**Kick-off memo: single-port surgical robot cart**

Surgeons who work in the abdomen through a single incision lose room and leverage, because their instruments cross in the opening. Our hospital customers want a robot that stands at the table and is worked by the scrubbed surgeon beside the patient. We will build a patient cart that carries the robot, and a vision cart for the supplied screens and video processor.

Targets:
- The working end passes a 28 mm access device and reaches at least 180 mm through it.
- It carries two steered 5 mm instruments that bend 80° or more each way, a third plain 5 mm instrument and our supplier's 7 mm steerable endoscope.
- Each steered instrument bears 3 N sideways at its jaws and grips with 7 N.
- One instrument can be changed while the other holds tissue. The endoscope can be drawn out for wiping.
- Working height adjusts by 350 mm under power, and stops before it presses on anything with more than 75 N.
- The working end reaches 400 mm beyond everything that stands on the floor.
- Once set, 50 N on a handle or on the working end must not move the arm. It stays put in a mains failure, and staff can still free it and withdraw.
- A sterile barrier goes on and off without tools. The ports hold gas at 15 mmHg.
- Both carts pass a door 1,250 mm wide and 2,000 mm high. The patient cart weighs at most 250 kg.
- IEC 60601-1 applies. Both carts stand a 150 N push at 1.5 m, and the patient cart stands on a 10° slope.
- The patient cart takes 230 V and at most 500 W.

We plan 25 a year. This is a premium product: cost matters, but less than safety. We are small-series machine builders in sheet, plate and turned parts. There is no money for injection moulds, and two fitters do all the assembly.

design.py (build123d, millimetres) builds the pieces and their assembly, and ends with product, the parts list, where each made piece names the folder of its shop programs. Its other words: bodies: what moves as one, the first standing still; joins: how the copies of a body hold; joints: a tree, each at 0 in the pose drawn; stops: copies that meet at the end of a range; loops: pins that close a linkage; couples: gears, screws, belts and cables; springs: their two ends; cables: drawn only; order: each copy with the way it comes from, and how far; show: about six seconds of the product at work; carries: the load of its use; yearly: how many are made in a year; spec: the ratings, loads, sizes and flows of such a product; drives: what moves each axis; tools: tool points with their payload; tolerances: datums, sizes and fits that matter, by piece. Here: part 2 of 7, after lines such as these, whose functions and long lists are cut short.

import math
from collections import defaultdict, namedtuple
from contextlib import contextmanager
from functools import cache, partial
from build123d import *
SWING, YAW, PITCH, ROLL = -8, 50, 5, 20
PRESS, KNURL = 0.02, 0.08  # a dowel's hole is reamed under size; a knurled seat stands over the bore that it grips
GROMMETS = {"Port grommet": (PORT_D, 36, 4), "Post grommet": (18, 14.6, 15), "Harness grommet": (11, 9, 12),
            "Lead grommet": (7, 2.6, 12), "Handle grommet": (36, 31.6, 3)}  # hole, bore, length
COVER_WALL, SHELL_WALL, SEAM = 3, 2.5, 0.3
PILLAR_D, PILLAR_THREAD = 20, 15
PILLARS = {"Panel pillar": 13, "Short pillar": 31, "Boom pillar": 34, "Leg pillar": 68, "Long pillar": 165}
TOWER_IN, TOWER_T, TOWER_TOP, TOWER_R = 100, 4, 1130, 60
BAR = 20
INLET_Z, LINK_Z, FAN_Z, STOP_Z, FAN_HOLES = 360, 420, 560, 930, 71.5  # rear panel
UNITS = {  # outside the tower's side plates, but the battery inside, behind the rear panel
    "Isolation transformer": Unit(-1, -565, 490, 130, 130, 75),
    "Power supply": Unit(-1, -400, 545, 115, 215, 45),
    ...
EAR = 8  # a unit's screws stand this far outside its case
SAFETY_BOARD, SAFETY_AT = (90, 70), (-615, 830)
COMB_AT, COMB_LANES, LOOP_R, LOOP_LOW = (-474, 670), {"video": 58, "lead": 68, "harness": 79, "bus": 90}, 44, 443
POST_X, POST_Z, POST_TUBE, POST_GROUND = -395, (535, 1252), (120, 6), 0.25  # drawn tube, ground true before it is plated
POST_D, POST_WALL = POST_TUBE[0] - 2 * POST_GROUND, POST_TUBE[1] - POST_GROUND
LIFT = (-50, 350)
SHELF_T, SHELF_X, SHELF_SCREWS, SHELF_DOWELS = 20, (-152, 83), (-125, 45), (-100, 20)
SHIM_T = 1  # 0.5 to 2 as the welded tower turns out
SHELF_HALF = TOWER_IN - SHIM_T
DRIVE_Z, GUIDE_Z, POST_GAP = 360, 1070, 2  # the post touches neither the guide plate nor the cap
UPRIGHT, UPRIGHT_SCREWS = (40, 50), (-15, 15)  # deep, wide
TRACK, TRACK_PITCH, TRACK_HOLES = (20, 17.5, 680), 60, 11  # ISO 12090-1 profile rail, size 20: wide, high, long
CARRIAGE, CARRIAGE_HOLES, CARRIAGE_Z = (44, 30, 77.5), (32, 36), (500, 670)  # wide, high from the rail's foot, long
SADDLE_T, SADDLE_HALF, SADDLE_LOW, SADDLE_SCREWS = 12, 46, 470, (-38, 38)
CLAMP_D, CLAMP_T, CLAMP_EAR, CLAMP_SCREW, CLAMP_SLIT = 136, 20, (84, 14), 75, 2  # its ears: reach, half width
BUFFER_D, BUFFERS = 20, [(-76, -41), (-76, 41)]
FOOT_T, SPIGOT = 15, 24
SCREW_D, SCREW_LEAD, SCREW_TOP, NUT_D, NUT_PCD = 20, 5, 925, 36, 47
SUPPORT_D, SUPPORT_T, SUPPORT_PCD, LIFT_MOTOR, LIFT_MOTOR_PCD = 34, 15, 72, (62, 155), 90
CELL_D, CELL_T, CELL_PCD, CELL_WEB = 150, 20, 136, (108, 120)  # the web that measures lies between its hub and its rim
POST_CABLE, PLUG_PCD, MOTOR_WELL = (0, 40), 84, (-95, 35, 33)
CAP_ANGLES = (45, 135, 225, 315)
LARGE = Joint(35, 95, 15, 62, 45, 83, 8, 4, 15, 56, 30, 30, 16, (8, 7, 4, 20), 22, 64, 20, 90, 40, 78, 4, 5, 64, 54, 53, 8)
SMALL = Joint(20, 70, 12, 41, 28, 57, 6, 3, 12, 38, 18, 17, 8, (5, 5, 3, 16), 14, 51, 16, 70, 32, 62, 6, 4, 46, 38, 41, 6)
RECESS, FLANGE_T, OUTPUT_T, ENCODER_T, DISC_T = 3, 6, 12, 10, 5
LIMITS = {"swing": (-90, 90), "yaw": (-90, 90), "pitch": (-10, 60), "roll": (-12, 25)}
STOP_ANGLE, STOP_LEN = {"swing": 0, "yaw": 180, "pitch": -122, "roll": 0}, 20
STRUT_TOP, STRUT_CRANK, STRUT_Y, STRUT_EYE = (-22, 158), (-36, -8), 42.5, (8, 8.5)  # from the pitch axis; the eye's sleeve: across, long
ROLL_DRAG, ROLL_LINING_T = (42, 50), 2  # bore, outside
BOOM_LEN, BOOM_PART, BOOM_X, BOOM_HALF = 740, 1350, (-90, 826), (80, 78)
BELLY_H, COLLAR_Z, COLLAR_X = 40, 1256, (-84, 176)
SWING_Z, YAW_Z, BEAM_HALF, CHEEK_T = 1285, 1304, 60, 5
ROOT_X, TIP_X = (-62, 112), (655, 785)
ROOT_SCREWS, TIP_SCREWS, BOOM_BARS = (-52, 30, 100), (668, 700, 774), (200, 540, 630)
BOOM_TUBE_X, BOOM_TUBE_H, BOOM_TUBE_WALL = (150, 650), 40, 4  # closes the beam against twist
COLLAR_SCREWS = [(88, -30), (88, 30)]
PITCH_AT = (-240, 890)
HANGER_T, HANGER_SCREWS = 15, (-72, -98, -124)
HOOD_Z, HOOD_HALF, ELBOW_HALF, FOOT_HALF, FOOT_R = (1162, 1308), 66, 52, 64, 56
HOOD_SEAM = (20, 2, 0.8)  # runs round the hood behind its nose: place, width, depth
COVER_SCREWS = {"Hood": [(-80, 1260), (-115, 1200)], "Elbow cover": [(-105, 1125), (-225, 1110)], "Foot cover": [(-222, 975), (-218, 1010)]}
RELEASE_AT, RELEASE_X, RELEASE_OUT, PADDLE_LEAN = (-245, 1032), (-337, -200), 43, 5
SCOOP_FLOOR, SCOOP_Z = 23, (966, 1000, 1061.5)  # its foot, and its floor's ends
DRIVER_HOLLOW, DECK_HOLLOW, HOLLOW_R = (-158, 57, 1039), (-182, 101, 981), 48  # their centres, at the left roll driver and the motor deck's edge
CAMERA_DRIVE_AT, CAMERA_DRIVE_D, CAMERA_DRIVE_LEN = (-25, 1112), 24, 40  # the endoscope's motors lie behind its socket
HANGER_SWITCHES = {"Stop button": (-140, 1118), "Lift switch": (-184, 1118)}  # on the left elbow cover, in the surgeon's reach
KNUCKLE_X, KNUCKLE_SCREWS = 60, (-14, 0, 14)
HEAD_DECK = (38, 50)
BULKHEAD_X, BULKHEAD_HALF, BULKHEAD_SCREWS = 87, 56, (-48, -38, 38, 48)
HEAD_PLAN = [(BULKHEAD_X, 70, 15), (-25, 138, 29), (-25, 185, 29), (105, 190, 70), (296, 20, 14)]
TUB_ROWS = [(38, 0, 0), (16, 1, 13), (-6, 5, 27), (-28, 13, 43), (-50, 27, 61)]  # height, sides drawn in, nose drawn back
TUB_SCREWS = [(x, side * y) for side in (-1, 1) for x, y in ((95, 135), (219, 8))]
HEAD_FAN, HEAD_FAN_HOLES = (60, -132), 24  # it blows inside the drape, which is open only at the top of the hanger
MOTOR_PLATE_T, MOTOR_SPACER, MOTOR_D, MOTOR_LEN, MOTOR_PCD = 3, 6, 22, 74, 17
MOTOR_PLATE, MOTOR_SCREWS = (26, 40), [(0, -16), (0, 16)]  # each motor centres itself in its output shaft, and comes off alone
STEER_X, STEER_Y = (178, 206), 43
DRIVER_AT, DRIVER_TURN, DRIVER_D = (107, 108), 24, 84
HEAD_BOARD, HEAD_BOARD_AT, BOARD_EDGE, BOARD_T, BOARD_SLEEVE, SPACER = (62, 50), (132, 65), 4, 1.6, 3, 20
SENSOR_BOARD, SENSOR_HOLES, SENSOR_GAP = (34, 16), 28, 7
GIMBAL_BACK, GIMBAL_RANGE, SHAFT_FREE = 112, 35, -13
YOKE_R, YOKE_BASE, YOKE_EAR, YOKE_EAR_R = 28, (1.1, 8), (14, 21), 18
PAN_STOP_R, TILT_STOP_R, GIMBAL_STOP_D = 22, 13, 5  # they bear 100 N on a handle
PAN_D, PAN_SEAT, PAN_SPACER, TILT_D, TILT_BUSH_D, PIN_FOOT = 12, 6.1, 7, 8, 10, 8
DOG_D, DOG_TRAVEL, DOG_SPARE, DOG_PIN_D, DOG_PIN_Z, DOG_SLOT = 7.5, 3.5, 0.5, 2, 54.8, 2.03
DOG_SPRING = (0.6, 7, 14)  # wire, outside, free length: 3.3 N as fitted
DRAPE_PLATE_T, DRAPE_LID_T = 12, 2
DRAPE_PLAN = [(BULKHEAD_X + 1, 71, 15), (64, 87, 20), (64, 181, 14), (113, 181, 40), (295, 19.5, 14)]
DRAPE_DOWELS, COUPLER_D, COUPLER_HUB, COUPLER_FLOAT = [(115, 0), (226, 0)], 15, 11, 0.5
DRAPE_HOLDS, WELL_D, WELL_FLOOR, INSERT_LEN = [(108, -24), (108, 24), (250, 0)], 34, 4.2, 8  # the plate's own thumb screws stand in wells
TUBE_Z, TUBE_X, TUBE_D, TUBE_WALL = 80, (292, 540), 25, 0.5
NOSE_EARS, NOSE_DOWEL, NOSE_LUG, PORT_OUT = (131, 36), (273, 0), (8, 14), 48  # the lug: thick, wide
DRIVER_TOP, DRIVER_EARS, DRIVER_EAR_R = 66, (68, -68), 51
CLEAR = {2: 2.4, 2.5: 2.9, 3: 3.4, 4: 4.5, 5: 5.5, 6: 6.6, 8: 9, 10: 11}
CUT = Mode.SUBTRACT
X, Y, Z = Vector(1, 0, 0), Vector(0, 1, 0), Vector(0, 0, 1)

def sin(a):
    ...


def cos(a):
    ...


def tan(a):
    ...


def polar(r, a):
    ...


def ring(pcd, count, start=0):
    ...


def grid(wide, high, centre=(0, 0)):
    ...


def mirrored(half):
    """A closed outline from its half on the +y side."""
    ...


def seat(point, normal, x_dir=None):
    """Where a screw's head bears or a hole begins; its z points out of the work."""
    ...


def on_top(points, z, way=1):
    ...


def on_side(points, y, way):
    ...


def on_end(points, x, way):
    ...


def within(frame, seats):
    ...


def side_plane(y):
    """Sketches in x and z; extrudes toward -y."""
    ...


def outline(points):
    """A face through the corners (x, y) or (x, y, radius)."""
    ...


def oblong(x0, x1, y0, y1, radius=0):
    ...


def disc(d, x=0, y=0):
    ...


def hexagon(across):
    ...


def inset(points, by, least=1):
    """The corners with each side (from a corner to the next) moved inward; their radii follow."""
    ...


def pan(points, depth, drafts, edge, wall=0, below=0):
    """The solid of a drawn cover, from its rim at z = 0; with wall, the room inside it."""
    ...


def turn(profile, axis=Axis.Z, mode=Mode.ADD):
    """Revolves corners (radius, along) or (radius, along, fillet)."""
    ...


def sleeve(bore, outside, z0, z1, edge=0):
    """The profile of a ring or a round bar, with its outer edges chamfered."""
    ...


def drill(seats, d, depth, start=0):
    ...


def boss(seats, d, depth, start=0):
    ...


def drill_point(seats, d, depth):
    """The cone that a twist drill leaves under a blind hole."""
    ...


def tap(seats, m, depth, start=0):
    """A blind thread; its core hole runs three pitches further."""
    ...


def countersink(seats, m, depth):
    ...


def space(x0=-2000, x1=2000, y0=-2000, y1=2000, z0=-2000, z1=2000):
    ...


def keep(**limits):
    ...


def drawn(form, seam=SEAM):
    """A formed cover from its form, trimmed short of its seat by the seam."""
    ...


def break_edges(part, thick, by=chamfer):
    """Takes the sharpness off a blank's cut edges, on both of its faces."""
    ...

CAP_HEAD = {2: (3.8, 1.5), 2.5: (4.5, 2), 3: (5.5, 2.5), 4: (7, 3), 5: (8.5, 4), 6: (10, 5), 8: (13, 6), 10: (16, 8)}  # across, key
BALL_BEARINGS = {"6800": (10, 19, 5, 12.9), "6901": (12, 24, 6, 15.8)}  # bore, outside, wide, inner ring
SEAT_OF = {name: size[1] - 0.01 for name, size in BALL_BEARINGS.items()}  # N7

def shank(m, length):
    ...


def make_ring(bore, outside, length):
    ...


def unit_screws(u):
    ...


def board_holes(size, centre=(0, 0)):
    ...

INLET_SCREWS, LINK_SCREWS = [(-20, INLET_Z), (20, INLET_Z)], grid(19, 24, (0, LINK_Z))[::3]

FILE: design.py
def make_unit(name):
    """A bought electrical unit on its foot plate."""
    u = UNITS[name]
    with BuildPart() as part:
        extrude(oblong(-u.wide / 2, u.wide / 2, -u.high / 2 - 2 * EAR + 2, u.high / 2 + 2 * EAR - 2, 3), 2)
        if name == "Isolation transformer":
            turn([(0, 2), (u.wide / 2, 2), (u.wide / 2, u.deep, 18), (22, u.deep, 6), (20, u.deep - 12), (0, u.deep - 12)])
        else:
            extrude(oblong(-u.wide / 2, u.wide / 2, -u.high / 2, u.high / 2, 3), u.deep)
            extrude(Pos(0, 0, u.deep) * oblong(-u.wide / 2, u.wide / 2, u.high / 2 - 14, u.high / 2), -12, mode=CUT)
        if name in ("Computer", "Power supply"):
            for x in range(-40, 41, 16):
                extrude(Pos(0, 0, u.deep) * oblong(x - 4, x + 4, -u.high / 2, u.high / 2 - 24), -8, mode=CUT)
        extrude(oblong(-u.wide / 2, u.wide / 2, -u.high / 2 - 1, u.high / 2 + 1), 1, mode=CUT)  # it stands on its two ears
        drill(on_top(unit_screws(u), 2), CLEAR[4], 2)
    return part.part


def make_mains_inlet():
    with BuildPart() as part:  # IEC 60320 C14 with switch and fuses
        extrude(oblong(-24, 24, -29, 29, 6), 3)
        extrude(oblong(-14, 14, -24, 24, 2), -36)
        extrude(Pos(0, 0, 3) * outline([(-12, -21), (12, -21), (12, -9), (8, -5), (-8, -5), (-12, -9)]), -16, mode=CUT)
        extrude(Pos(0, 0, 3) * oblong(-10, 10, 8, 21, 1), 3)
        drill(on_top([(y, z - INLET_Z) for y, z in INLET_SCREWS], 3), CLEAR[3], 3)
    return part.part


def make_earth_lug():
    with BuildPart() as part:  # DIN 46234
        extrude(oblong(0, 16, -2, 2) + disc(10) - disc(5.3), 0.8)
        extrude(Pos(0, 0, 0.8) * oblong(9, 16, -2, 2), 3)
    return part.part


def make_link_socket():
    with BuildPart() as part:
        extrude(oblong(-13, 13, -15.5, 15.5, 3), 3)
        turn(sleeve(0, 22, -28, 0))
        drill(on_top([(0, 0)], 3), 17, 16)
        drill(on_top([(y, z - LINK_Z) for y, z in LINK_SCREWS], 3), CLEAR[3], 3)
    return part.part


def make_stop_button():
    with BuildPart() as part:  # IEC 60947-5-5, 22 mm
        turn([(0, -40), (9, -40), (9, -14), (11, -14), (11, 0), (15, 0), (15, 8), (10, 8), (10, 16), (20, 16), (20, 28, 8), (0, 28)])
    return part.part


def make_lift_switch():
    with BuildPart() as part:  # IEC 60947-5-1, 22 mm
        turn([(0, -40), (9, -40), (9, -14), (11, -14), (11, 0), (15, 0), (15, 8, 2), (0, 8)])
        extrude(oblong(-13, 13, -4, 4, 3), 22)
    return part.part


def make_cable_comb():
    with BuildPart() as part:
        extrude(oblong(-4, 4, -8, 8, 1), TOWER_IN - min(COMB_LANES.values()) + 5)
        for y in COMB_LANES.values():
            extrude(Pos(0, 0, TOWER_IN - y - 1) * oblong(-4, 4, -2, 2), 2, mode=CUT)
        drill(on_top([(0, 0)], 0, -1), 4, 10)
    return part.part


def make_fan(size, holes, deep, m):
    with BuildPart() as part:
        extrude(oblong(-size / 2, size / 2, -size / 2, size / 2, size / 16), deep)
        turn(sleeve(0.4 * size, 0.92 * size, 0, deep), mode=CUT)
        for angle in (0, 60, 120):
            extrude(Rot(0, 0, angle) * oblong(-0.48 * size, 0.48 * size, -size / 20, size / 20), deep / 3)
        drill(on_top(grid(holes, holes), deep), m, deep)
    return part.part


def circuit_board(size, holes, d):
    with BuildPart() as part:
        extrude(oblong(-size[0] / 2, size[0] / 2, -size[1] / 2, size[1] / 2), BOARD_T)
        drill(on_top(holes, BOARD_T), d, BOARD_T)
    return part.part


def make_safety_board():
    return circuit_board(SAFETY_BOARD, board_holes(SAFETY_BOARD), 3.2)


# ================================================================ lift
POST_BORE = POST_D - 2 * POST_WALL
POST_SEAT, CLAMP_BORE = POST_BORE + 0.6, POST_D + 0.05
SHELF_SEATS = [s for way in (-1, 1) for s in on_side([(x, SHELF_T / 2) for x in SHELF_SCREWS], way * SHELF_HALF, way)]
UPRIGHT_X, UPRIGHT_Z = (SHELF_X[0], SHELF_X[0] + UPRIGHT[0]), (DRIVE_Z + SHELF_T, GUIDE_Z)
UPRIGHT_PIN, UPRIGHT_BOLTS = (sum(UPRIGHT_X) / 2, 0), [(sum(UPRIGHT_X) / 2, y) for y in UPRIGHT_SCREWS]
TRACK_SCREWS = [(0, sum(UPRIGHT_Z) / 2 + (k - TRACK_HOLES // 2) * TRACK_PITCH) for k in range(TRACK_HOLES)]
SADDLE_X = (UPRIGHT_X[1] + CARRIAGE[1], UPRIGHT_X[1] + CARRIAGE[1] + SADDLE_T)
CLAMP_TOP, CELL_TOP = GUIDE_Z - LIFT[1], DRIVE_Z + SHELF_T + CELL_T
CARRIAGE_SCREWS = [p for z in CARRIAGE_Z for p in grid(*CARRIAGE_HOLES, (0, z))]
SADDLE_BOLTS = {"foot": [(y, POST_Z[0] - FOOT_T / 2) for y in SADDLE_SCREWS], "clamp": [(y, CLAMP_TOP - CLAMP_T / 2) for y in SADDLE_SCREWS]}
BUFFER_H = SADDLE_LOW + LIFT[0] - DRIVE_Z - SHELF_T


def post_screws(z, angles):
    return [seat((*polar(POST_D / 2 - 0.5, a), z), (*polar(1, a), 0), Z) for a in angles]


def shelf():
    extrude(oblong(*SHELF_X, -SHELF_HALF, SHELF_HALF, 3), SHELF_T)
    drill(on_top(UPRIGHT_BOLTS, SHELF_T), CLEAR[8], SHELF_T)
    drill(on_top([UPRIGHT_PIN], SHELF_T), 6 - PRESS, SHELF_T)
    tap(SHELF_SEATS, 6, 14)
    pins = on_side([(x, SHELF_T / 2) for x in SHELF_DOWELS], SHELF_HALF, 1)
    drill(pins, 6 + PRESS, 13)
    drill_point(pins, 6, 13)


def make_shelf_shim():
    with BuildPart() as part:
        extrude(oblong(SHELF_X[0] + 5, SHELF_X[1] - 5, 0, SHELF_T, 2), SHIM_T)
        for x in SHELF_SCREWS + SHELF_DOWELS:
            extrude(oblong(x - 3.5, x + 3.5, -5, SHELF_T / 2 + 3.5, 3.5), SHIM_T, mode=CUT)
    return part.part


def make_guide_plate():
    with BuildPart() as part:
        shelf()
        extrude(disc(POST_D + 2 * POST_GAP), SHELF_T, mode=CUT)
    return part.part


def make_drive_plate():
    with BuildPart() as part:
        shelf()
        extrude(disc(CELL_WEB[1]), SHELF_T, mode=CUT)
        drill(on_top(ring(CELL_PCD, 6) + BUFFERS, SHELF_T), 6, SHELF_T)
    return part.part


def make_lift_upright():
    low, top = UPRIGHT_Z
    with BuildPart() as part:
        extrude(Pos(0, 0, low) * oblong(*UPRIGHT_X, -UPRIGHT[1] / 2, UPRIGHT[1] / 2), top - low)
        drill(on_end(TRACK_SCREWS, UPRIGHT_X[1], 1), CLEAR[6], UPRIGHT[0])
        for z, out in ((low, -1), (top, 1)):
            tap(on_top(UPRIGHT_BOLTS, z, out), 8, 18)
            drill(on_top([UPRIGHT_PIN], z, out), 6.1, 10)
            drill_point(on_top([UPRIGHT_PIN], z, out), 6.1, 10)
    return part.part


def track_section(grow=0):
    """Across the rail, from its foot along x. The balls run in its waist."""
    half, high = TRACK[0] / 2 + grow, TRACK[1] + grow
    return outline(mirrored([(-grow, half), (5, half), (7.5, half - 2.5), (10.5, half - 2.5), (13, half), (high - 1.5, half), (high, half - 1.5)]))


def make_lift_rail():
    with BuildPart() as part:  # it is screwed on from behind
        extrude(Pos(0, 0, sum(UPRIGHT_Z) / 2) * track_section(), TRACK[2] / 2, both=True)
        drill(on_end(TRACK_SCREWS, 0, -1), 6, 12)
    return part.part


def make_lift_carriage():
    wide, high, long = CARRIAGE
    with BuildPart() as part:
        extrude(oblong(4.6, high, -wide / 2, wide / 2, 1) - track_section(0.05), long / 2, both=True)
        drill(on_end(grid(*CARRIAGE_HOLES), high, 1), 5, 7)
    return part.part


def make_lift_saddle():
    with BuildPart() as part:
        extrude(Plane.YZ.offset(SADDLE_X[0]) * oblong(-SADDLE_HALF, SADDLE_HALF, SADDLE_LOW, CLAMP_TOP - 1, 3), SADDLE_T)
        drill(on_end(CARRIAGE_SCREWS, SADDLE_X[1], 1), CLEAR[5], SADDLE_T)
        drill(on_end(CARRIAGE_SCREWS, SADDLE_X[1], 1), 9.5, 5.5)
        drill(on_end(sum(SADDLE_BOLTS.values(), []), SADDLE_X[1], 1), CLEAR[6], SADDLE_T)
    return part.part


def make_post_clamp():
    (reach, half), screw = CLAMP_EAR, [(CLAMP_SCREW, -CLAMP_T / 2)]
    with BuildPart() as part:
        extrude(disc(CLAMP_D) + oblong(SADDLE_X[1], 0, -SADDLE_HALF, SADDLE_HALF, 3) + oblong(0, reach, -half, half, 3), -CLAMP_T)
        extrude(disc(CLAMP_BORE) + oblong(0, reach, -CLAMP_SLIT / 2, CLAMP_SLIT / 2), -CLAMP_T, mode=CUT)
        drill(on_side(screw, half, 1), CLEAR[6], half)
        drill(on_side(screw, -half, -1), 6, half)
        tap(on_end([(y, -CLAMP_T / 2) for y in SADDLE_SCREWS], SADDLE_X[1], -1), 6, 16)
    return part.part


def make_lift_buffer():
    with BuildPart() as part:
        turn([*shank(6, 15), (3, 0), (BUFFER_D / 2, 0), (BUFFER_D / 2, BUFFER_H, 2), (0, BUFFER_H)])
    return part.part


def make_post():
    length = POST_Z[1] - POST_Z[0]
    with BuildPart() as part:
        turn(sleeve(POST_BORE, POST_D, 0, length))
        drill(on_top([(0, 0)], length) + on_top([(0, 0)], 0, -1), POST_SEAT, SPIGOT + 1)
        countersink(post_screws(SPIGOT / 2, CAP_ANGLES) + post_screws(length - SPIGOT / 2, CAP_ANGLES), 5, POST_WALL + 1)
    return part.part


PLUG_SCREWS, LIFT_HUB_SCREWS = ring(PLUG_PCD, 3, 30), ring(SUPPORT_PCD, 4) + ring(LIFT_MOTOR_PCD, 4, 45)


def make_post_foot():
    with BuildPart() as part:
        extrude(outline(mirrored([(SADDLE_X[1], SADDLE_HALF, 3), (-24, 66, 40), (66, 66, 60)])), -FOOT_T)
        drill(on_top([(0, 0)], 0), NUT_D + 0.2, FOOT_T)
        drill(on_top(ring(NUT_PCD, 4, 45) + PLUG_SCREWS, 0), 6, FOOT_T)
        tap(on_end([(y, -FOOT_T / 2) for y in SADDLE_SCREWS], SADDLE_X[1], -1), 6, 16)
        drill(on_top([POST_CABLE], 0), GROMMETS["Post grommet"][0], FOOT_T)
    return part.part


def make_post_plug():
    with BuildPart() as part:
        turn(sleeve(NUT_D + 0.2, POST_SEAT - 0.15, 0, SPIGOT, 1))
        drill(on_top(PLUG_SCREWS, SPIGOT), CLEAR[6], SPIGOT)
        drill(on_top([POST_CABLE], SPIGOT), GROMMETS["Post grommet"][0], SPIGOT)
        tap(post_screws(SPIGOT / 2, CAP_ANGLES), 5, 13.5, POST_WALL - 1)
    return part.part


def make_ball_screw():
    top = SCREW_TOP - CELL_TOP
    with BuildPart() as part:
        turn([(0, -50), (6, -50), (6, -18), (7.5, -18), (7.5, 17), (SCREW_D / 2, 17), (SCREW_D / 2, top - 1), (SCREW_D / 2 - 1, top), (0, top)])
        extrude(Pos(0, 0, -50) * oblong(4.5, 7, -7, 7), 28, mode=CUT)
    return part.part


def make_ball_nut():
    with BuildPart() as part:  # DIN 69051
        turn([(SCREW_D / 2 + 0.1, -10), (29, -10), (29, 0), (NUT_D / 2, 0), (NUT_D / 2, 40), (SCREW_D / 2 + 0.1, 40)])
        drill(on_top(ring(NUT_PCD, 4, 45), 0), CLEAR[6], 10)
    return part.part


def make_screw_support():
    with BuildPart() as part:
        turn([(12.1, -17), (SUPPORT_D / 2, -17), (SUPPORT_D / 2, 0), (43, 0), (43, SUPPORT_T), (12.1, SUPPORT_T)])
        drill(on_top(ring(SUPPORT_PCD, 4), SUPPORT_T), CLEAR[5], SUPPORT_T)
    return part.part


def make_load_cell():
    """Its rim is screwed to the drive plate. Its hub alone carries the ball screw and the motor, so no screw bridges the web."""
    with BuildPart() as part:
        turn(sleeve(SUPPORT_D + 0.05, CELL_D, -CELL_T, 0, 0.5))
        for low in (-CELL_T, -CELL_T / 2 + 2):
            turn(sleeve(*CELL_WEB, low, low + CELL_T / 2 - 2), mode=CUT)
        drill(on_top(ring(CELL_PCD, 6), 0), CLEAR[6], CELL_T)
        drill(on_top(LIFT_HUB_SCREWS, 0), 5, CELL_T)
    return part.part


def make_lift_motor():
    side, length = LIFT_MOTOR
    with BuildPart() as part:
        extrude(oblong(-40, 40, -40, 40, 8), -8)
        turn([(0, 0), (side / 2, 0), (side / 2, -55), (0, -55)])
        extrude(Pos(0, 0, -55) * oblong(-side / 2 + 3, side / 2 - 3, -side / 2 + 3, side / 2 - 3, 8), 85 - length)
        turn([(0, 30 - length), (26, 30 - length), (26, -length, 4), (0, -length)])
        drill(on_top([(0, 0)], 0), 24.2, 36)
        drill(on_top(ring(LIFT_MOTOR_PCD, 4, 45), 0), CLEAR[5], 8)
    return part.part


def make_lift_motor_output():
    with BuildPart() as part:
        turn(sleeve(12, 24, -35.8, -3))
        extrude(Pos(0, 0, -35.8) * oblong(4.5, 7, -5, 5), 32.8)
    return part.part


# ================================================================ arm joints
# Each joint has a carrier plate with the bearing on its z side and the brake behind it, and an output plate on the spindle.
BOOM = Location((POST_X, 0, 0), (0, 0, SWING))
HANGER = BOOM * Location((BOOM_LEN, 0, 0), (0, 0, YAW))
KNUCKLE = HANGER * Location((PITCH_AT[0], 0, PITCH_AT[1]), (0, PITCH, 0))
HEAD = KNUCKLE * Rot(ROLL, 0, 0)
SIZE_OF = {"swing": LARGE, "yaw": LARGE, "pitch": LARGE, "roll": SMALL}
CARRIER = {"swing": seat((0, 0, SWING_Z), -Z), "yaw": seat((0, 0, YAW_Z), Z),
           "pitch": seat((PITCH_AT[0], HANGER_T / 2, PITCH_AT[1]), Y), "roll": seat((BULKHEAD_X, 0, 0), -X, -Z)}
OUTPUT = {"swing": CARRIER["swing"], "yaw": seat((BOOM_LEN, 0, YAW_Z), Z), "pitch": seat((0, HANGER_T / 2, 0), Y), "roll": CARRIER["roll"]}


def output_z(j):
    return j.wide - RECESS + FLANGE_T


def outer_bolts(j):
    return ring(j.outer_pcd, j.bolts, 180 / j.bolts)


def inner_bolts(j):
    return ring(j.inner_pcd, j.bolts, 180 / j.bolts)


def brake_bolts(j):
    return ring(j.brake_pcd, j.brake_bolts)


def encoder_bolts(j):
    return ring(j.encoder_pcd, 2, 90)


def fixed_stops(axis):
    j = SIZE_OF[axis]
    touch = 2 * math.degrees(math.asin(j.stop_d / 2 / j.stop_r))
    return [polar(j.stop_r, STOP_ANGLE[axis] + limit + way * touch) for limit, way in zip(LIMITS[axis], (-1, 1))]


def moving_stop(axis):
    return polar(SIZE_OF[axis].stop_r, STOP_ANGLE[axis])


def carrier_seat(axis):
    j, at = SIZE_OF[axis], lambda points: within(CARRIER[axis], on_top(points, 0))
    drill(at([(0, 0)]), j.outside, RECESS)
    drill(at([(0, 0)]), j.split + 4, j.plate)
    drill(at(outer_bolts(j)), j.m, j.plate)
    drill(at(brake_bolts(j)), j.brake_m, j.plate)
    drill(at(fixed_stops(axis)), j.stop_d - PRESS, j.plate)


def output_seat(axis):
    j = SIZE_OF[axis]
    at = lambda points: within(OUTPUT[axis], on_top(points, output_z(j), -1))
    drill(at([(0, 0)]), j.spigot, OUTPUT_T)
    drill(at(inner_bolts(j)), CLEAR[j.m], OUTPUT_T)
    drill(at(inner_bolts(j)), CAP_HEAD[j.m][0] + 0.5, j.m, OUTPUT_T - j.m)
    drill(at([moving_stop(axis)]), j.stop_d - PRESS, OUTPUT_T)


def key_z(j):
    return -RECESS - 1.5 - j.key[3] / 2


def hub_end(j):
    return key_z(j) - j.key[3] / 2 - 1


def spindle(j):
    face, back = j.wide - RECESS, -j.plate - j.brake_len
    end, r_in, r_spigot, r_pilot, r_shaft, r_tail = back - ENCODER_T, j.hollow / 2, j.spigot / 2 - 0.02, j.bore / 2, j.shaft / 2, j.tail / 2
    with BuildPart() as part:
        turn([(r_in, end), (r_tail - 1.5, end), (r_tail - 1, end + 0.5), (r_tail - 1, back), (r_tail, back), (r_tail, hub_end(j)), (r_shaft - 0.4, hub_end(j)),
              (r_shaft, hub_end(j) + 0.4), (r_shaft, -RECESS), (r_pilot - 0.5, -RECESS), (r_pilot, 0.5 - RECESS), (r_pilot, face), (j.flange / 2, face),
              (j.flange / 2, output_z(j)), (r_spigot, output_z(j)), (r_spigot, output_z(j) + 3.5), (r_spigot - 0.5, output_z(j) + 4), (r_in, output_z(j) + 4)])
        drill(on_top(inner_bolts(j), output_z(j)), CLEAR[j.m], FLANGE_T)
        wide, _, deep, long = j.key
        extrude(Plane.YZ.offset(r_shaft - deep) * oblong(-wide / 2, wide / 2, key_z(j) - long / 2, key_z(j) + long / 2, wide / 2), deep, mode=CUT)
    return part.part


def make_large_spindle():
    return spindle(LARGE)


def make_small_spindle():
    return spindle(SMALL)


def make_roller_outer_ring(j):
    with BuildPart() as part:
        turn(sleeve(j.split + 0.1, j.outside, -RECESS, j.wide - RECESS, 0.6))
        drill(on_top(outer_bolts(j), j.wide - RECESS), CLEAR[j.m], j.wide)
        drill(on_top(outer_bolts(j), j.wide - RECESS), CAP_HEAD[j.m][0] + 1, 1.1 * j.m)
    return part.part


def make_roller_inner_ring(j):
    with BuildPart() as part:
        turn(sleeve(j.bore, j.split, -RECESS, j.wide - RECESS))
        drill(on_top(inner_bolts(j), j.wide - RECESS), j.m, j.wide)
    return part.part


def make_circular_spline(j):
    with BuildPart() as part:
        turn(sleeve(j.cup + 0.1, j.brake, -j.plate - j.gear_len, -j.plate, 0.5))
        drill(on_top(brake_bolts(j), -j.plate), CLEAR[j.brake_m], j.gear_len)
    return part.part


def make_flexspline(j):
    """Its hub lies in the carrier plate's bore, against the spindle's shoulder."""
    (wide, high, deep, _), floor, mouth = j.key, -j.plate - 0.5, 0.5 - j.plate - j.gear_len
    hub, cup = j.shaft / 2 + high - deep + 4, j.cup / 2
    with BuildPart() as part:
        turn(sleeve(j.shaft + 0.02, 2 * hub, hub_end(j), -RECESS - 0.1))
        turn([(hub, floor), (cup, floor, 2), (cup, mouth), (cup - 1, mouth), (cup - 1, floor - 1, 1), (hub, floor - 1)])
        extrude(oblong(0, j.shaft / 2 + high - deep + 0.3, -wide / 2, wide / 2), hub_end(j), mode=CUT)
    return part.part


def make_wave_generator(j):
    """Runs clear of the spindle's tail, and drives the brake's disc by a hexagon."""
    back = -j.plate - j.gear_len
    with BuildPart() as part:
        turn(sleeve(0, j.cup - 2.1, back + 0.5, hub_end(j) - 0.2))
        extrude(Pos(0, 0, back + 0.5) * hexagon(j.tail + 6), -DISC_T - 1)
        drill(on_top([(0, 0)], 0), j.tail + 1, j.plate + j.brake_len)
    return part.part


def make_brake(j):
    face, back, room = -j.plate - j.gear_len, -j.plate - j.brake_len, j.cup / 2 - 4
    with BuildPart() as part:
        turn([(room, face), (j.brake / 2, face), (j.brake / 2, back + 1), (j.brake / 2 - 1, back), (j.tail / 2 + 1, back),
              (j.tail / 2 + 1, face - DISC_T - 0.6), (room, face - DISC_T - 0.6)])
        drill(on_top(brake_bolts(j), face), CLEAR[j.brake_m], face - back)
        drill(on_top(encoder_bolts(j), back, -1), 3, 7)
    return part.part


def make_brake_rotor(j):
    with BuildPart() as part:
        extrude(Pos(0, 0, -j.plate - j.gear_len - 0.5) * (disc(j.cup - 8.2) - hexagon(j.tail + 6.05)), -DISC_T)
    return part.part


def make_encoder(j):
    back = -j.plate - j.brake_len
    with BuildPart() as part:
        turn(sleeve(j.shaft + 6.2, j.encoder, back - ENCODER_T + 3, back))
        drill(on_top(encoder_bolts(j), back), CLEAR[3], ENCODER_T)
    return part.part


def make_encoder_ring(j):
    back = -j.plate - j.brake_len
    with BuildPart() as part:
        turn(sleeve(j.tail - 1.96, j.shaft + 6, back - ENCODER_T + 1, back - 0.5))
    return part.part


# ================================================================ boom
CAP_TOP = SWING_Z - output_z(LARGE)
TIP_Z = YAW_Z + output_z(LARGE)
BELLY_Z = BOOM_PART - BELLY_H
BOOM_TUBE_Z = BELLY_Z + COVER_WALL
BOOM_BAR_Z, BOOM_BAR_HALF = BOOM_TUBE_Z + BOOM_TUBE_WALL + BAR / 2, BEAM_HALF - BOOM_TUBE_WALL - 0.2
LID_SCREWS = [(x, 0) for x in BOOM_BARS[:2]]
CHEEK_HOLES = {"root": [(x, SWING_Z + LARGE.plate / 2) for x in ROOT_SCREWS], "tip": [(x, TIP_Z + OUTPUT_T / 2) for x in TIP_SCREWS],
               "bars": [(x, BOOM_BAR_Z + 2) for x in BOOM_BARS]}


def both_sides(points, half):
    return on_side(points, half, 1) + on_side(points, -half, -1)


def make_post_cap():
    low, spigot = POST_Z[1] - SPIGOT, (POST_SEAT - 0.15) / 2
    with BuildPart() as part:
        turn([(LARGE.spigot / 2, CAP_TOP), (POST_D / 2 - 1, CAP_TOP), (POST_D / 2, CAP_TOP - 1), (POST_D / 2, POST_Z[1]), (spigot, POST_Z[1]), (spigot, low + 1),
              (spigot - 1, low), (34, low), (34, CAP_TOP - OUTPUT_T), (LARGE.spigot / 2, CAP_TOP - OUTPUT_T)])
        output_seat("swing")
        tap(post_screws(POST_Z[1] - SPIGOT / 2, CAP_ANGLES), 5, 13.5, POST_WALL - 1)
    return part.part


def make_boom_root_plate():
    with BuildPart() as part:
        extrude(Pos(0, 0, SWING_Z) * oblong(*ROOT_X, -BEAM_HALF, BEAM_HALF, 3), LARGE.plate)
        carrier_seat("swing")
        tap(both_sides(CHEEK_HOLES["root"], BEAM_HALF), 5, 13)
        drill(on_top(COLLAR_SCREWS, SWING_Z, -1), 4, LARGE.plate)
    return part.part


def make_boom_tip_plate():
    with BuildPart() as part:
        extrude(Pos(0, 0, TIP_Z) * oblong(*TIP_X, -BEAM_HALF, BEAM_HALF, 3), OUTPUT_T)
        output_seat("yaw")
        tap(both_sides(CHEEK_HOLES["tip"], BEAM_HALF), 5, 13)
    return part.part


def make_boom_cheek():
    low, high = BELLY_Z + 8, BOOM_PART + 12
    shape = [(ROOT_X[0], SWING_Z, 3), (ROOT_X[1], SWING_Z, 5), (ROOT_X[1] + 26, low, 20), (TIP_X[1], low, 3), (TIP_X[1], TIP_Z + 22, 5), (TIP_X[0], high, 80), (ROOT_X[0], high, 20)]
    with BuildPart() as part:
        extrude(outline(shape), CHEEK_T)
        drill(on_top(sum(CHEEK_HOLES.values(), []), CHEEK_T), CLEAR[5], CHEEK_T)
    return part.part


def make_boom_tube():
    low, top, wall = BOOM_TUBE_Z, BOOM_TUBE_Z + BOOM_TUBE_H, BOOM_TUBE_WALL
    with BuildPart() as part:
        section = oblong(-BEAM_HALF, BEAM_HALF, low, top) - oblong(wall - BEAM_HALF, BEAM_HALF - wall, low + wall, top - wall)
        extrude(Plane.YZ.offset(BOOM_TUBE_X[0]) * section, BOOM_TUBE_X[1] - BOOM_TUBE_X[0])
        drill(both_sides(CHEEK_HOLES["bars"], BEAM_HALF) + on_top(LID_SCREWS, low, -1), CLEAR[5], wall)
        drill(on_top(LID_SCREWS, top), PILLAR_D + 2, wall)
    return part.part


def make_boom_bar():
    """Lies in the tube as the nut of the cheeks' screws."""
    with BuildPart() as part:
        extrude(side_plane(BOOM_BAR_HALF) * oblong(-BAR / 2, BAR / 2, -BAR / 2, BAR / 2), 2 * BOOM_BAR_HALF)
        tap(both_sides([(0, 2)], BOOM_BAR_HALF), 5, 13)
        drill(on_top([(0, 0)], BAR / 2), CLEAR[5], BAR)
    return part.part


BOOM_PLAN = mirrored([(BOOM_X[0], BOOM_HALF[0], 40), (BOOM_X[1], BOOM_HALF[1], 44)])
LID_H = BOOM_BAR_Z + BAR / 2 + PILLARS["Boom pillar"] + COVER_WALL - BOOM_PART


def boom_lid_form(wall=0, below=0):
    return pan(BOOM_PLAN, LID_H, [14, 55, 14, 20], 12, wall, below)


def boom_belly_form(wall=0, below=0):
    return pan(BOOM_PLAN, BELLY_H, [4, 14, 4, 4], 9, wall, below)


def make_boom_lid():
    with BuildPart() as part:
        drawn(boom_lid_form)
    return part.part

def make_boom_belly():
    floor = Pos(0, 0, BELLY_H - 12)
    with BuildPart() as part:
        drawn(boom_belly_form)
        extrude(floor * oblong(ROOT_X[0] - 3, ROOT_X[1] + 30, -BEAM_HALF - 8.2, BEAM_HALF + 8.2, 10), 13, mode=CUT)
        extrude(floor * disc(2 * LARGE.stop_r + 12, BOOM_LEN), 13, mode=CUT)
        drill(on_top(LID_SCREWS, BELLY_H), CLEAR[5], COVER_WALL)
    return part.part


def make_boom_collar():
    plan, deep, drafts = mirrored([(COLLAR_X[0], 76, 34), (COLLAR_X[1], 76, 36)]), BELLY_Z - 0.5 - COLLAR_Z, [3, 36, 3, 4]
    seats, reach = on_top(COLLAR_SCREWS, deep), SWING_Z - COLLAR_Z
    with BuildPart() as part:
        add(pan(plan, deep, drafts, 9))
        add(pan(plan, deep, drafts, 9, SHELL_WALL, 1), mode=CUT)
        drill(on_top([(0, 0)], deep), POST_D + 3, 6)
        boss(seats, 14, reach)
        drill(seats, 9, reach - 4)
        drill(seats, CLEAR[4], reach)
    return part.part


# ================================================================ hanger
HANGER_TOP = YAW_Z - LARGE.plate
RELEASE_SCREWS = [(RELEASE_AT[0] + k * 16, RELEASE_AT[1]) for k in (-1, 1)]


def at_pitch(points):
    return [(PITCH_AT[0] + p[0], PITCH_AT[1] + p[1], *p[2:]) for p in points]


def make_hanger_top_plate():
    r = LARGE.stop_r + 7
    with BuildPart() as part:
        extrude(Pos(0, 0, HANGER_TOP) * outline(mirrored([(r, r, r), (-50, r, 60), (HANGER_SCREWS[-1] - 14, 24, 10)])), LARGE.plate)
        carrier_seat("yaw")
        seats = on_top([(x, 0) for x in HANGER_SCREWS], YAW_Z)
        drill(seats, CLEAR[8], LARGE.plate)
        drill(seats, 15, 8)
    return part.part


def make_hanger_plate():
    r = FOOT_R - 4
    shape = [(HANGER_SCREWS[0] + 14, HANGER_TOP, 2), (HANGER_SCREWS[-1] - 14, HANGER_TOP, 2), (-132, 1146, 16), (-252, 1146, 16),
             *at_pitch([(-r + 8, 95, 60), (-r, 30, 60), (-r, -r, r), (r, -r, r), (r, 18, 30), (39, 48, 20), (39, 190, 24)]), (-72, 1100, 16), (HANGER_SCREWS[0] + 14, 1185, 60)]
    with BuildPart() as part:
        extrude(side_plane(HANGER_T / 2) * outline(shape), HANGER_T)
        carrier_seat("pitch")
        tap(on_top([(x, 0) for x in HANGER_SCREWS], HANGER_TOP), 8, 20)
        drill(on_side(sum(COVER_SCREWS.values(), []), HANGER_T / 2, 1), 4, HANGER_T)
        drill(on_side(at_pitch([STRUT_TOP]), HANGER_T / 2, 1), 6, HANGER_T)
        drill(on_side(RELEASE_SCREWS + [RELEASE_AT], HANGER_T / 2, 1), CLEAR[5], HANGER_T)
    return part.part


def cover_bosses(name, side, half):
    """Wells from a half cover's face down to the hanger plate, with the screw at their bottom."""
    seats, deep = on_side(COVER_SCREWS[name], half, 1), half - HANGER_T / 2
    boss(seats, 13, deep - 1, 1)
    drill(seats, 8.5, deep - 4)
    drill(seats, CLEAR[4], deep)
    if side < 0:
        mirror(about=Plane.XZ, mode=Mode.REPLACE)


def hood_form(wall=0, below=0):
    plan = mirrored([(-172, HOOD_HALF, 44), (104, HOOD_HALF, 60)])
    return Pos(0, 0, HOOD_Z[1]) * Rot(180, 0, 0) * pan(plan, HOOD_Z[1] - HOOD_Z[0], [0, 1, 0, 8], 22, wall, below)


def hood(side):
    at, wide, deep = HOOD_SEAM
    seam = Solid.make_box(wide, 200, 200, Plane((at, -100, HOOD_Z[0] - 20))) - hood_form(deep, 1)
    with BuildPart() as part:
        add(hood_form())
        add(seam, mode=CUT)
        add(hood_form(SHELL_WALL, 1), mode=CUT)
        extrude(Pos(0, 0, HOOD_Z[0] - 1) * oblong(-140, -56, -24, 24, 3), 26, mode=CUT)
        keep(y0=0.1)
        cover_bosses("Hood", side, HOOD_HALF)
    return part.part


def make_left_hood():
    return hood(1)


def make_right_hood():
    return hood(-1)


HALF_COVER = Plane((0, 0.1, 0), x_dir=X, z_dir=Y).location  # its y points down
ELBOW_LOW, ELBOW_TOP, ELBOW_FRONT = 1066, HOOD_Z[0] - 0.5, -54
ELBOW_LIP = 6  # the opening for the hanger plate ends this far behind the front, whose wall so keeps its thickness


def half_form(shape, half, edge, wall=0, below=0):
    return HALF_COVER * pan([(x, -z, r) for x, z, r in shape], half - 0.1, 2, edge, wall, below)


def elbow_form(wall=0, below=0):
    shape = [(-274, ELBOW_LOW - 40, 20), (-182, ELBOW_LOW - 40, 20), (-182, ELBOW_LOW + 6, 16), (ELBOW_FRONT, 1084, 24), (ELBOW_FRONT, ELBOW_TOP, 18),
             (-186, ELBOW_TOP, 30), (-214, 1202, 30), (-266, 1202, 26)]
    return half_form(shape, ELBOW_HALF, 15, wall, below)


def sink_hollows(form, *centres):
    """Round hollows in a cover of this form, which keeps its wall behind them."""
    for centre in centres:
        add(form & Pos(centre) * Solid.make_sphere(HOLLOW_R + SHELL_WALL))
    for centre in centres:
        add(Pos(centre) * Solid.make_sphere(HOLLOW_R), mode=CUT)


def elbow_cover(side):
    with BuildPart() as part:
        add(elbow_form())
        add(elbow_form(SHELL_WALL, 1), mode=CUT)
        if side > 0:
            sink_hollows(elbow_form(), DRIVER_HOLLOW)
        keep(z0=ELBOW_LOW)
        extrude(Pos(0, 0, ELBOW_TOP + 1) * oblong(-140, ELBOW_FRONT - ELBOW_LIP, -24, 24, 3), -24, mode=CUT)
        if side < 0:
            socket = on_end([(-CAMERA_DRIVE_AT[0], CAMERA_DRIVE_AT[1])], ELBOW_FRONT, 1)
            boss(socket, CAMERA_DRIVE_D + 5, 10)
            drill(socket, CAMERA_DRIVE_D + 0.3, 10)
        else:
            drill(on_side(HANGER_SWITCHES.values(), ELBOW_HALF, 1), 22.5, SHELL_WALL)
        cover_bosses("Elbow cover", side, ELBOW_HALF)
    return part.part


def make_left_elbow_cover():
    return elbow_cover(1)


def make_right_elbow_cover():
    return elbow_cover(-1)


def scoop(wall=0):
    foot, low, top = SCOOP_Z
    section = outline(inset([(-FOOT_HALF - 4, foot), (-SCOOP_FLOOR, low, 20), (-SCOOP_FLOOR, top, 8), (-FOOT_HALF - 4, top)], -wall))
    return Solid.extrude(Plane.YZ.offset(PITCH_AT[0] - 2 * FOOT_R) * section, X * 4 * FOOT_R)


def foot_cover(side):
    r, top = FOOT_R, ELBOW_LOW - PITCH_AT[1]
    shape = at_pitch([(-r, -r, r - 1), (r, -r, r - 1), (r, 20, 34), (46, 50, 30), (43, top - 16, 40), (60, top + 40, 20), (-36, top + 40, 20), (-r, 50, 80)])
    with BuildPart() as part:
        add(half_form(shape, FOOT_HALF, 14))
        room = half_form(shape, FOOT_HALF, 14, SHELL_WALL, 1)
        add(room - space(z0=ELBOW_LOW - 2.5), mode=CUT)
        add(room & elbow_form(SHELL_WALL, 2), mode=CUT)  # leaves a ledge under the narrower elbow cover
        if side > 0:
            sink_hollows(half_form(shape, FOOT_HALF, 14), DRIVER_HOLLOW, DECK_HOLLOW)
        keep(z1=ELBOW_LOW - 0.5)
        if side > 0:  # the knuckle's arm and the harness pass here
            extrude(side_plane(FOOT_HALF - 10) * outline(at_pitch([(0, 0), (2, -70), (70, -70), (70, 52)])), FOOT_HALF, mode=CUT)
        else:
            add(half_form(shape, FOOT_HALF, 14) & scoop(SHELL_WALL).mirror(Plane.XZ))
            extrude(side_plane(SCOOP_FLOOR + 1) * oblong(RELEASE_AT[0] - 24.5, RELEASE_AT[0] + 24.5, RELEASE_AT[1] - 7.5, RELEASE_AT[1] + 7.5, 7.5), 6, mode=CUT)
        cover_bosses("Foot cover", side, FOOT_HALF)
        if side < 0:
            add(scoop(), mode=CUT)
    return part.part


def make_left_foot_cover():
    return foot_cover(1)


def make_right_foot_cover():
    return foot_cover(-1)


RELEASE_BUTTONS = (-314, -289)


def make_release_grip():
    """The bar by which the head is moved; its two buttons free the brakes."""
    x, (rear, front) = RELEASE_AT[0], RELEASE_X
    with BuildPart() as part:
        turn([(0, rear), (14, rear, 8), (14, rear + 62, 10), (10, rear + 70, 10), (10, front - 22, 5), (17, front - 16, 5), (17, front, 6), (0, front)], Axis.X)
        extrude(side_plane(0) * oblong(x - 24, x + 24, -7, 7, 7), HANGER_T / 2 - RELEASE_OUT)
        extrude(side_plane(-9) * oblong(x - 14, x + 14, -5, 5, 5), 6)
        drill(on_side([(u, 0) for u, _ in RELEASE_SCREWS], RELEASE_OUT - HANGER_T / 2, 1), 6, 12)
        drill(on_top([(b, 0) for b in RELEASE_BUTTONS], 13), 12.2, 19)
        drill(on_top([(b, 0) for b in RELEASE_BUTTONS], 13), 15, 3, -3)
        drill([seat((RELEASE_BUTTONS[0], 0, 0), -X)], 6, x - RELEASE_BUTTONS[0] + 3)
        drill(on_side([(x, 0)], RELEASE_OUT - HANGER_T / 2, 1), 6, RELEASE_OUT - HANGER_T / 2 + 2)
    return part.part


def make_release_paddle():
    lean = Rot(PADDLE_LEAN, 0, 0)
    with BuildPart() as part:
        extrude(lean * side_plane(0).location * outline([(-22, 12, 8), (-22, -18, 14), (0, -42, 14), (22, -18, 14), (22, 12, 8)]), 10)
        fillet(part.faces().sort_by(Axis((0, 0, 0), way(lean, Y)))[0].edges(), 4)
        extrude(side_plane(-3) * oblong(-14.1, 14.1, -5.1, 5.1, 5.1), -6, mode=CUT)
    return part.part


def make_push_button():
    with BuildPart() as part:
        turn([(0, -17), (6, -17), (6, 0), (7, 0), (7, 2), (4.5, 2), (4.5, 4, 1), (0, 4)])
    return part.part


def make_camera_socket():
    with BuildPart() as part:
        turn([(0, -CAMERA_DRIVE_LEN), (CAMERA_DRIVE_D / 2, -CAMERA_DRIVE_LEN), (CAMERA_DRIVE_D / 2, 0), (14, 0), (14, 3), (0, 3)])
    return part.part


def make_camera_plug():
    with BuildPart() as part:
        turn([(0, 3), (13, 3), (13, 26, 5), (6, 36), (0, 36)])
    return part.part


def strut_eye():
    extrude(side_plane(4) * disc(14), 8)
    drill(on_side([(0, 0)], 4, 1), STRUT_EYE[0] + 0.1, 8)


def make_strut_tube():
    with BuildPart() as part:
        turn([(0, -5), (3.5, -5), (3.5, -12), (7.5, -12, 2), (7.5, -104, 1), (3.05, -104), (3.05, -14), (0, -14)])
        strut_eye()
    return part.part


def make_strut_rod():
    with BuildPart() as part:
        turn(sleeve(0, 6, 5, 110))
        strut_eye()
    return part.part


ARM_Y = HANGER_T / 2 + output_z(LARGE)
KNUCKLE_SEATS = on_end([(ARM_Y + OUTPUT_T / 2, z) for z in KNUCKLE_SCREWS], KNUCKLE_X + OUTPUT_T, 1)


def make_knuckle_arm():
    x, z = moving_stop("pitch")
    with BuildPart() as part:
        shape = [(KNUCKLE_X, -22, 2), (KNUCKLE_X, 22, 2), (10, 31, 14), (x + 5, -z + 16, 8), (x - 13, -z + 5, 8), (-34, 14, 30), (STRUT_CRANK[0] - 12, STRUT_CRANK[1], 12), (-24, -31, 20), (8, -31, 40)]
        extrude(side_plane(ARM_Y + OUTPUT_T) * outline(shape), OUTPUT_T)
        output_seat("pitch")
        tap(KNUCKLE_SEATS, 5, 15, OUTPUT_T)
        drill(on_side([STRUT_CRANK], ARM_Y + OUTPUT_T, 1), 6, OUTPUT_T)
    return part.part


def make_knuckle_plate():
    with BuildPart() as part:
        r = ROLL_DRAG[1] / 2
        shape = [(ARM_Y + OUTPUT_T, -r, 3), (ARM_Y + OUTPUT_T, r, 3), (-r, r, r), (-r, -16, 20), (-7, -48, 6), (7, -48, 6), (17, -r, 8)]
        extrude(Plane.YZ.offset(KNUCKLE_X) * outline(shape), OUTPUT_T)
        output_seat("roll")
        drill(KNUCKLE_SEATS, CLEAR[5], OUTPUT_T)
    return part.part


# ================================================================ motor base
DECK_LOW, DECK_HIGH = HEAD_DECK
MOTOR_FACE, BOARD_FACE = DECK_LOW - MOTOR_SPACER - MOTOR_PLATE_T, DECK_LOW - BOARD_SLEEVE
STEER_MOTORS = [(x, s * STEER_Y) for s in (-1, 1) for x in STEER_X]
ROLL_MOTORS = [(DRIVER_AT[0], s * DRIVER_AT[1]) for s in (-1, 1)]
MOTORS = STEER_MOTORS + ROLL_MOTORS
GIMBAL_AT = (DRIVER_AT[0] - GIMBAL_BACK * cos(DRIVER_TURN), DRIVER_AT[1] + GIMBAL_BACK * sin(DRIVER_TURN))
GIMBALS = [(GIMBAL_AT[0], s * GIMBAL_AT[1]) for s in (-1, 1)]
MOTOR_SEATS = [Location((x, y, MOTOR_FACE), (0, 0, 90 * ((x, y) in ROLL_MOTORS))) for x, y in MOTORS]
SPACER_HOLES = [p for s in (-1, 1) for p in board_holes(HEAD_BOARD, (HEAD_BOARD_AT[0], s * HEAD_BOARD_AT[1]))]
NOSE_SCREWS = [(NOSE_EARS[0], s * NOSE_EARS[1]) for s in (-1, 1)]
BULKHEAD_SEATS = on_top([(BULKHEAD_X + SMALL.plate / 2, y) for y in BULKHEAD_SCREWS], DECK_HIGH - 4.5)
HARNESS_HOLE, LEAD_HOLE, SOCKET_AT, PLUG_TOP = (44, -26), (56, 174), (80, 168), 26
SENSOR_SCREWS = [(-SENSOR_HOLES / 2, 0), (SENSOR_HOLES / 2, 0)]
SENSOR_PLUG = (0, -5.2)
DRIVER_SCREWS = [polar(DRIVER_EAR_R, a) for a in DRIVER_EARS]
DAMPER_RING, DAMPER_DEEP = (30, 2), 0.55  # O-ring, squeezed 18%: its drag of 1.5 N m holds the pan against 0.5
LUG_SEAT = seat((DRAPE_PLAN[-1][0] + NOSE_LUG[0], 0, DECK_HIGH + DRAPE_PLATE_T / 2), X)
# The couplings' blades stand off centre, so each fits one way only. The dog's spring wedges them home without play, and their taper locks itself
BLADE, BLADE_OFF, BLADE_TAPER, BLADE_GAP = (7.4, 2.5, 1.8), 1, 5, 0.2  # long, thick, high
SLOT, SLOT_DEEP, MOTOR_FLAT = BLADE[1] - 2 * BLADE_GAP * tan(BLADE_TAPER), BLADE[2] + 0.1, 1.5
SET_LIFT, DRIVEN_FOOT, COUPLER_Z = DRAPE_PLATE_T + DRAPE_LID_T, 1.3, (59.3, 61.4)
TILT_Z = TUBE_Z - DECK_HIGH + SET_LIFT


def driver_frame(side):
    return Location((DRIVER_AT[0], side * DRIVER_AT[1], DECK_HIGH), (0, 0, -side * DRIVER_TURN))


def gimbal_frame(side):
    return Location((GIMBAL_AT[0], side * GIMBAL_AT[1], DECK_HIGH), (0, 0, -side * DRIVER_TURN))


def ring_groove(seats, size, depth):
    mean, wide = sum(size), 1.3 * size[1]
    for s in seats:
        extrude(s * (disc(mean + wide) - disc(mean - wide)), -depth, mode=CUT)


def make_motor_deck():
    thick = DECK_HIGH - DECK_LOW
    with BuildPart() as part:
        extrude(Pos(0, 0, DECK_LOW) * outline(mirrored(HEAD_PLAN)), thick)
        break_edges(part, thick)
        drill(on_top(MOTORS, DECK_HIGH), 16, thick)
        drill(on_top(MOTORS, DECK_LOW, -1), SEAT_OF["6800"], 8)
        drill(on_top(GIMBALS, DECK_HIGH), 20, thick)
        drill(on_top(GIMBALS, DECK_LOW, -1), SEAT_OF["6901"], PAN_SEAT)
        ring_groove(on_top(GIMBALS, DECK_HIGH), DAMPER_RING, DAMPER_DEEP)
        for side in (-1, 1):
            drill(within(gimbal_frame(side), on_top([(PAN_STOP_R, 0)], 0)), GIMBAL_STOP_D - PRESS, thick)
            tap(within(gimbal_frame(side), on_top(SENSOR_SCREWS, -thick, -1)), 2, 6)
            drill(on_top([(LEAD_HOLE[0], side * LEAD_HOLE[1])], DECK_HIGH), GROMMETS["Lead grommet"][0], thick)
            drill(on_top([(SOCKET_AT[0], side * SOCKET_AT[1])], DECK_HIGH), 8.2, thick)
        tap(on_top(SPACER_HOLES, DECK_LOW, -1), 3, 7)
        tap(on_top(TUB_SCREWS, DECK_LOW, -1), 4, 7.5)
        drill(on_top(DRAPE_HOLDS, DECK_HIGH), 4, thick)
        drill(on_top(DRAPE_DOWELS, DECK_HIGH), 4 - PRESS, 8)
        tap([s for frame in MOTOR_SEATS for s in within(frame, on_top(MOTOR_SCREWS, DECK_LOW - MOTOR_FACE, -1))], 3, 7)
        drill(BULKHEAD_SEATS, CLEAR[4], thick)
        drill(BULKHEAD_SEATS, 7.5, 5, -5)
    return part.part


def make_bulkhead():
    with BuildPart() as part:
        shape = [(BULKHEAD_HALF, DECK_LOW, 1), (-BULKHEAD_HALF, DECK_LOW, 1), (-BULKHEAD_HALF, -45, 24), (BULKHEAD_HALF, -45, 24)]
        extrude(Plane.YZ.offset(BULKHEAD_X) * outline(shape), SMALL.plate)
        carrier_seat("roll")
        tap(BULKHEAD_SEATS, 4, 10, DECK_HIGH - DECK_LOW - 4.5)
        drill(on_end([HARNESS_HOLE], BULKHEAD_X, -1), GROMMETS["Harness grommet"][0], SMALL.plate)
    return part.part


def make_motor_plate():
    with BuildPart() as part:
        extrude(outline(grid_corners(*MOTOR_PLATE, 6)), MOTOR_PLATE_T)
        drill(on_top([(0, 0)], MOTOR_PLATE_T), 10.2, MOTOR_PLATE_T)
        countersink(on_top(ring(MOTOR_PCD, 3), MOTOR_PLATE_T), 2, MOTOR_PLATE_T)
        drill(on_top(MOTOR_SCREWS, MOTOR_PLATE_T), CLEAR[3], MOTOR_PLATE_T)
    return part.part


def make_gear_motor():
    r = MOTOR_D / 2
    with BuildPart() as part:
        turn([(2.05, 2), (5, 2), (5, 0), (r, 0), (r, -32), (r - 0.5, -32.5), (r, -33), (r, 8 - MOTOR_LEN), (r - 1, 8 - MOTOR_LEN), (r - 1, -MOTOR_LEN), (0, -MOTOR_LEN), (0, -10), (2.05, -10)])
        drill(on_top(ring(MOTOR_PCD, 3), 0), 2, 5)
    return part.part


def make_gear_motor_shaft():
    with BuildPart() as part:
        turn(sleeve(0, 4, -9.9, 12, 0.3))
        extrude(Pos(0, 0, 12) * oblong(MOTOR_FLAT, 3, -2, 2), -8, mode=CUT)
    return part.part


OUTPUT_Z, MOTOR_SET_Z, SPRING_FLOOR = (DECK_LOW - 5.5, DOG_PIN_Z + 2.3), DECK_LOW - 2.5, MOTOR_FACE + 13
DOG_Z, DOG_SLOT_Z = (DOG_PIN_Z - 2.2, COUPLER_Z[0] - BLADE_GAP), (DOG_PIN_Z - DOG_TRAVEL, DOG_PIN_Z + DOG_SPARE)


def make_output_shaft():
    """A set screw in its hub bears on the motor's flat. The dog's cross pin runs in its two slots with 0.35 degrees of play."""
    (low, top), half = OUTPUT_Z, DOG_SLOT / 2
    with BuildPart() as part:
        turn([(0, low), (7.5, low), (7.5, DECK_LOW + 2.6), (6, DECK_LOW + 2.6), (6, DECK_LOW + 3), (5.005, DECK_LOW + 3), (5.005, DECK_HIGH), (4.95, DECK_HIGH + 0.2),
              (4.95, top - 0.3), (4.65, top), (0, top)])
        drill(on_top([(0, 0)], top), 4.02, top - low)
        drill(on_top([(0, 0)], top), DOG_D, top - SPRING_FLOOR)
        drill(on_end([(0, MOTOR_SET_Z)], 7.5, 1), 3, 7)
        extrude(side_plane(DOG_D) * oblong(-half, half, DOG_SLOT_Z[0] - half, DOG_SLOT_Z[1] + half, half), 2 * DOG_D, mode=CUT)
    return part.part


def blade(foot, turn_by=0):
    root = disc(BLADE[0]) & oblong(-9, 9, BLADE_OFF - BLADE[1] / 2, BLADE_OFF + BLADE[1] / 2)
    extrude(Pos(0, 0, foot) * Rot(0, 0, turn_by) * root, BLADE[2], taper=BLADE_TAPER)


def coupling_slot(low, half=10, turn_by=0):
    mouth = oblong(-half, half, BLADE_OFF - SLOT / 2, BLADE_OFF + SLOT / 2, 1.2)
    extrude(Pos(0, 0, low) * Rot(0, 0, turn_by) * mouth, SLOT_DEEP, taper=BLADE_TAPER, mode=CUT)


def make_drive_dog():
    """It gives way to couplings that do not line up, and springs into them as the motor turns."""
    (foot, face), r = DOG_Z, DOG_D / 2 - 0.02
    with BuildPart() as part:
        turn([(0, foot), (r - 0.3, foot), (r, foot + 0.3), (r, face), (0, face)])
        blade(face, 90)
        drill(on_side([(0, DOG_PIN_Z)], DOG_D / 2, 1), DOG_PIN_D - PRESS, DOG_D)
    return part.part


def make_dog_spring():
    wire, outside, _ = DOG_SPRING
    return make_ring(outside - 2 * wire, outside, DOG_Z[0] - SPRING_FLOOR)


def make_lip_seal():
    with BuildPart() as part:
        turn([(4.85, 0.8), (6, 1.6), (7, 1.6), (7, 0), (8.12, 0), (8.12, 3), (5.6, 3), (4.85, 1.6)])
    return part.part


def make_contact_block():
    """Its three sprung pins press on the rings under the drape plate's socket."""
    with BuildPart() as part:
        turn(sleeve(0, 8.1, -18, 0))
        boss(on_top([(0, 0), (1.6, 0), (-3.2, 0)], 1), 1, 1)
    return part.part


def make_sensor_socket():
    with BuildPart() as part:  # IEC 61076-2-104, M8
        turn([(0, 1 - SET_LIFT), (4.05, 1 - SET_LIFT), (4.05, 0), (6, 0), (6, 8), (4, 8), (4, 0.5), (0, 0.5)])
    return part.part


def make_sensor_plug():
    with BuildPart() as part:
        turn([(0, 2), (4, 2), (4, 8), (5, 8), (5, 20, 2), (2.5, PLUG_TOP), (0, PLUG_TOP)])
    return part.part


def make_motor_board():
    return circuit_board(HEAD_BOARD, board_holes(HEAD_BOARD), 3.2)


def make_hub_board():
    return circuit_board(HEAD_BOARD, board_holes(HEAD_BOARD), 3.2)


def make_sensor_board():
    return circuit_board(SENSOR_BOARD, SENSOR_SCREWS, 2.2)


def tub_form(grow):
    plan = lambda by: mirrored([(x, y, r - 0.6 * by * (x < 0)) for x, y, r in HEAD_PLAN])  # the wings narrow toward the floor
    sections = [Pos(0, 0, z) * outline(inset(inset(plan(by), (0, 0.2 * by, by, by, back, by, by, 0.2 * by, 0, 0), 14), -grow)) for z, by, back in TUB_ROWS]
    return Solid.make_loft([s.outer_wire() for s in sections])


def head_tub(side):
    # the tub is parted along its middle
    floor = TUB_ROWS[-1][0]
    seats, reach = on_top(TUB_SCREWS, floor, -1), DECK_LOW - floor
    with BuildPart() as part:
        add(tub_form(0))
        add(tub_form(-COVER_WALL) - space(z1=floor + COVER_WALL), mode=CUT)
        extrude(Plane.YZ.offset(BULKHEAD_X - 6) * oblong(-BULKHEAD_HALF - 1, BULKHEAD_HALF + 1, floor + 3.5, 80), 12, mode=CUT)
        boss(seats, 14, reach - 1, 1)
        drill(seats, 9, reach - 6)
        drill(seats, CLEAR[4], reach)
        drill(on_top(grid(HEAD_FAN_HOLES, HEAD_FAN_HOLES, HEAD_FAN), floor, -1), CLEAR[3], 4)
        for k in range(-2, 3):
            extrude(Pos(HEAD_FAN[0] + 5 * k, side * abs(HEAD_FAN[1]), floor) * oblong(-1.4, 1.4, -8, 8, 1.4), 4, mode=CUT)
        keep(y0=0.1) if side > 0 else keep(y1=-0.1)
    return part.part


def make_left_head_tub():
    return head_tub(1)


def make_right_head_tub():
    return head_tub(-1)


# ================================================================ handle gimbals
PAN_LOW = DECK_LOW - DECK_HIGH + PAN_SEAT - BALL_BEARINGS["6901"][2]


def make_pan_shaft():
    r = PAN_D / 2 + 0.005
    with BuildPart() as part:
        turn([(0, PAN_LOW - 2), (7.5, PAN_LOW - 2), (7.5, PAN_LOW), (r, PAN_LOW), (r, 3.6), (r - 0.4, 4), (0, 4)])
        tap(on_top([(0, 0)], 4), 6, 10)
    return part.part


def make_pan_washer():
    """The yoke's rim comes down on it when a handle is leant on."""
    with BuildPart() as part:
        extrude(disc(2 * YOKE_R) - disc(35.4) - disc(GIMBAL_STOP_D + 0.2, PAN_STOP_R), 1)
    return part.part
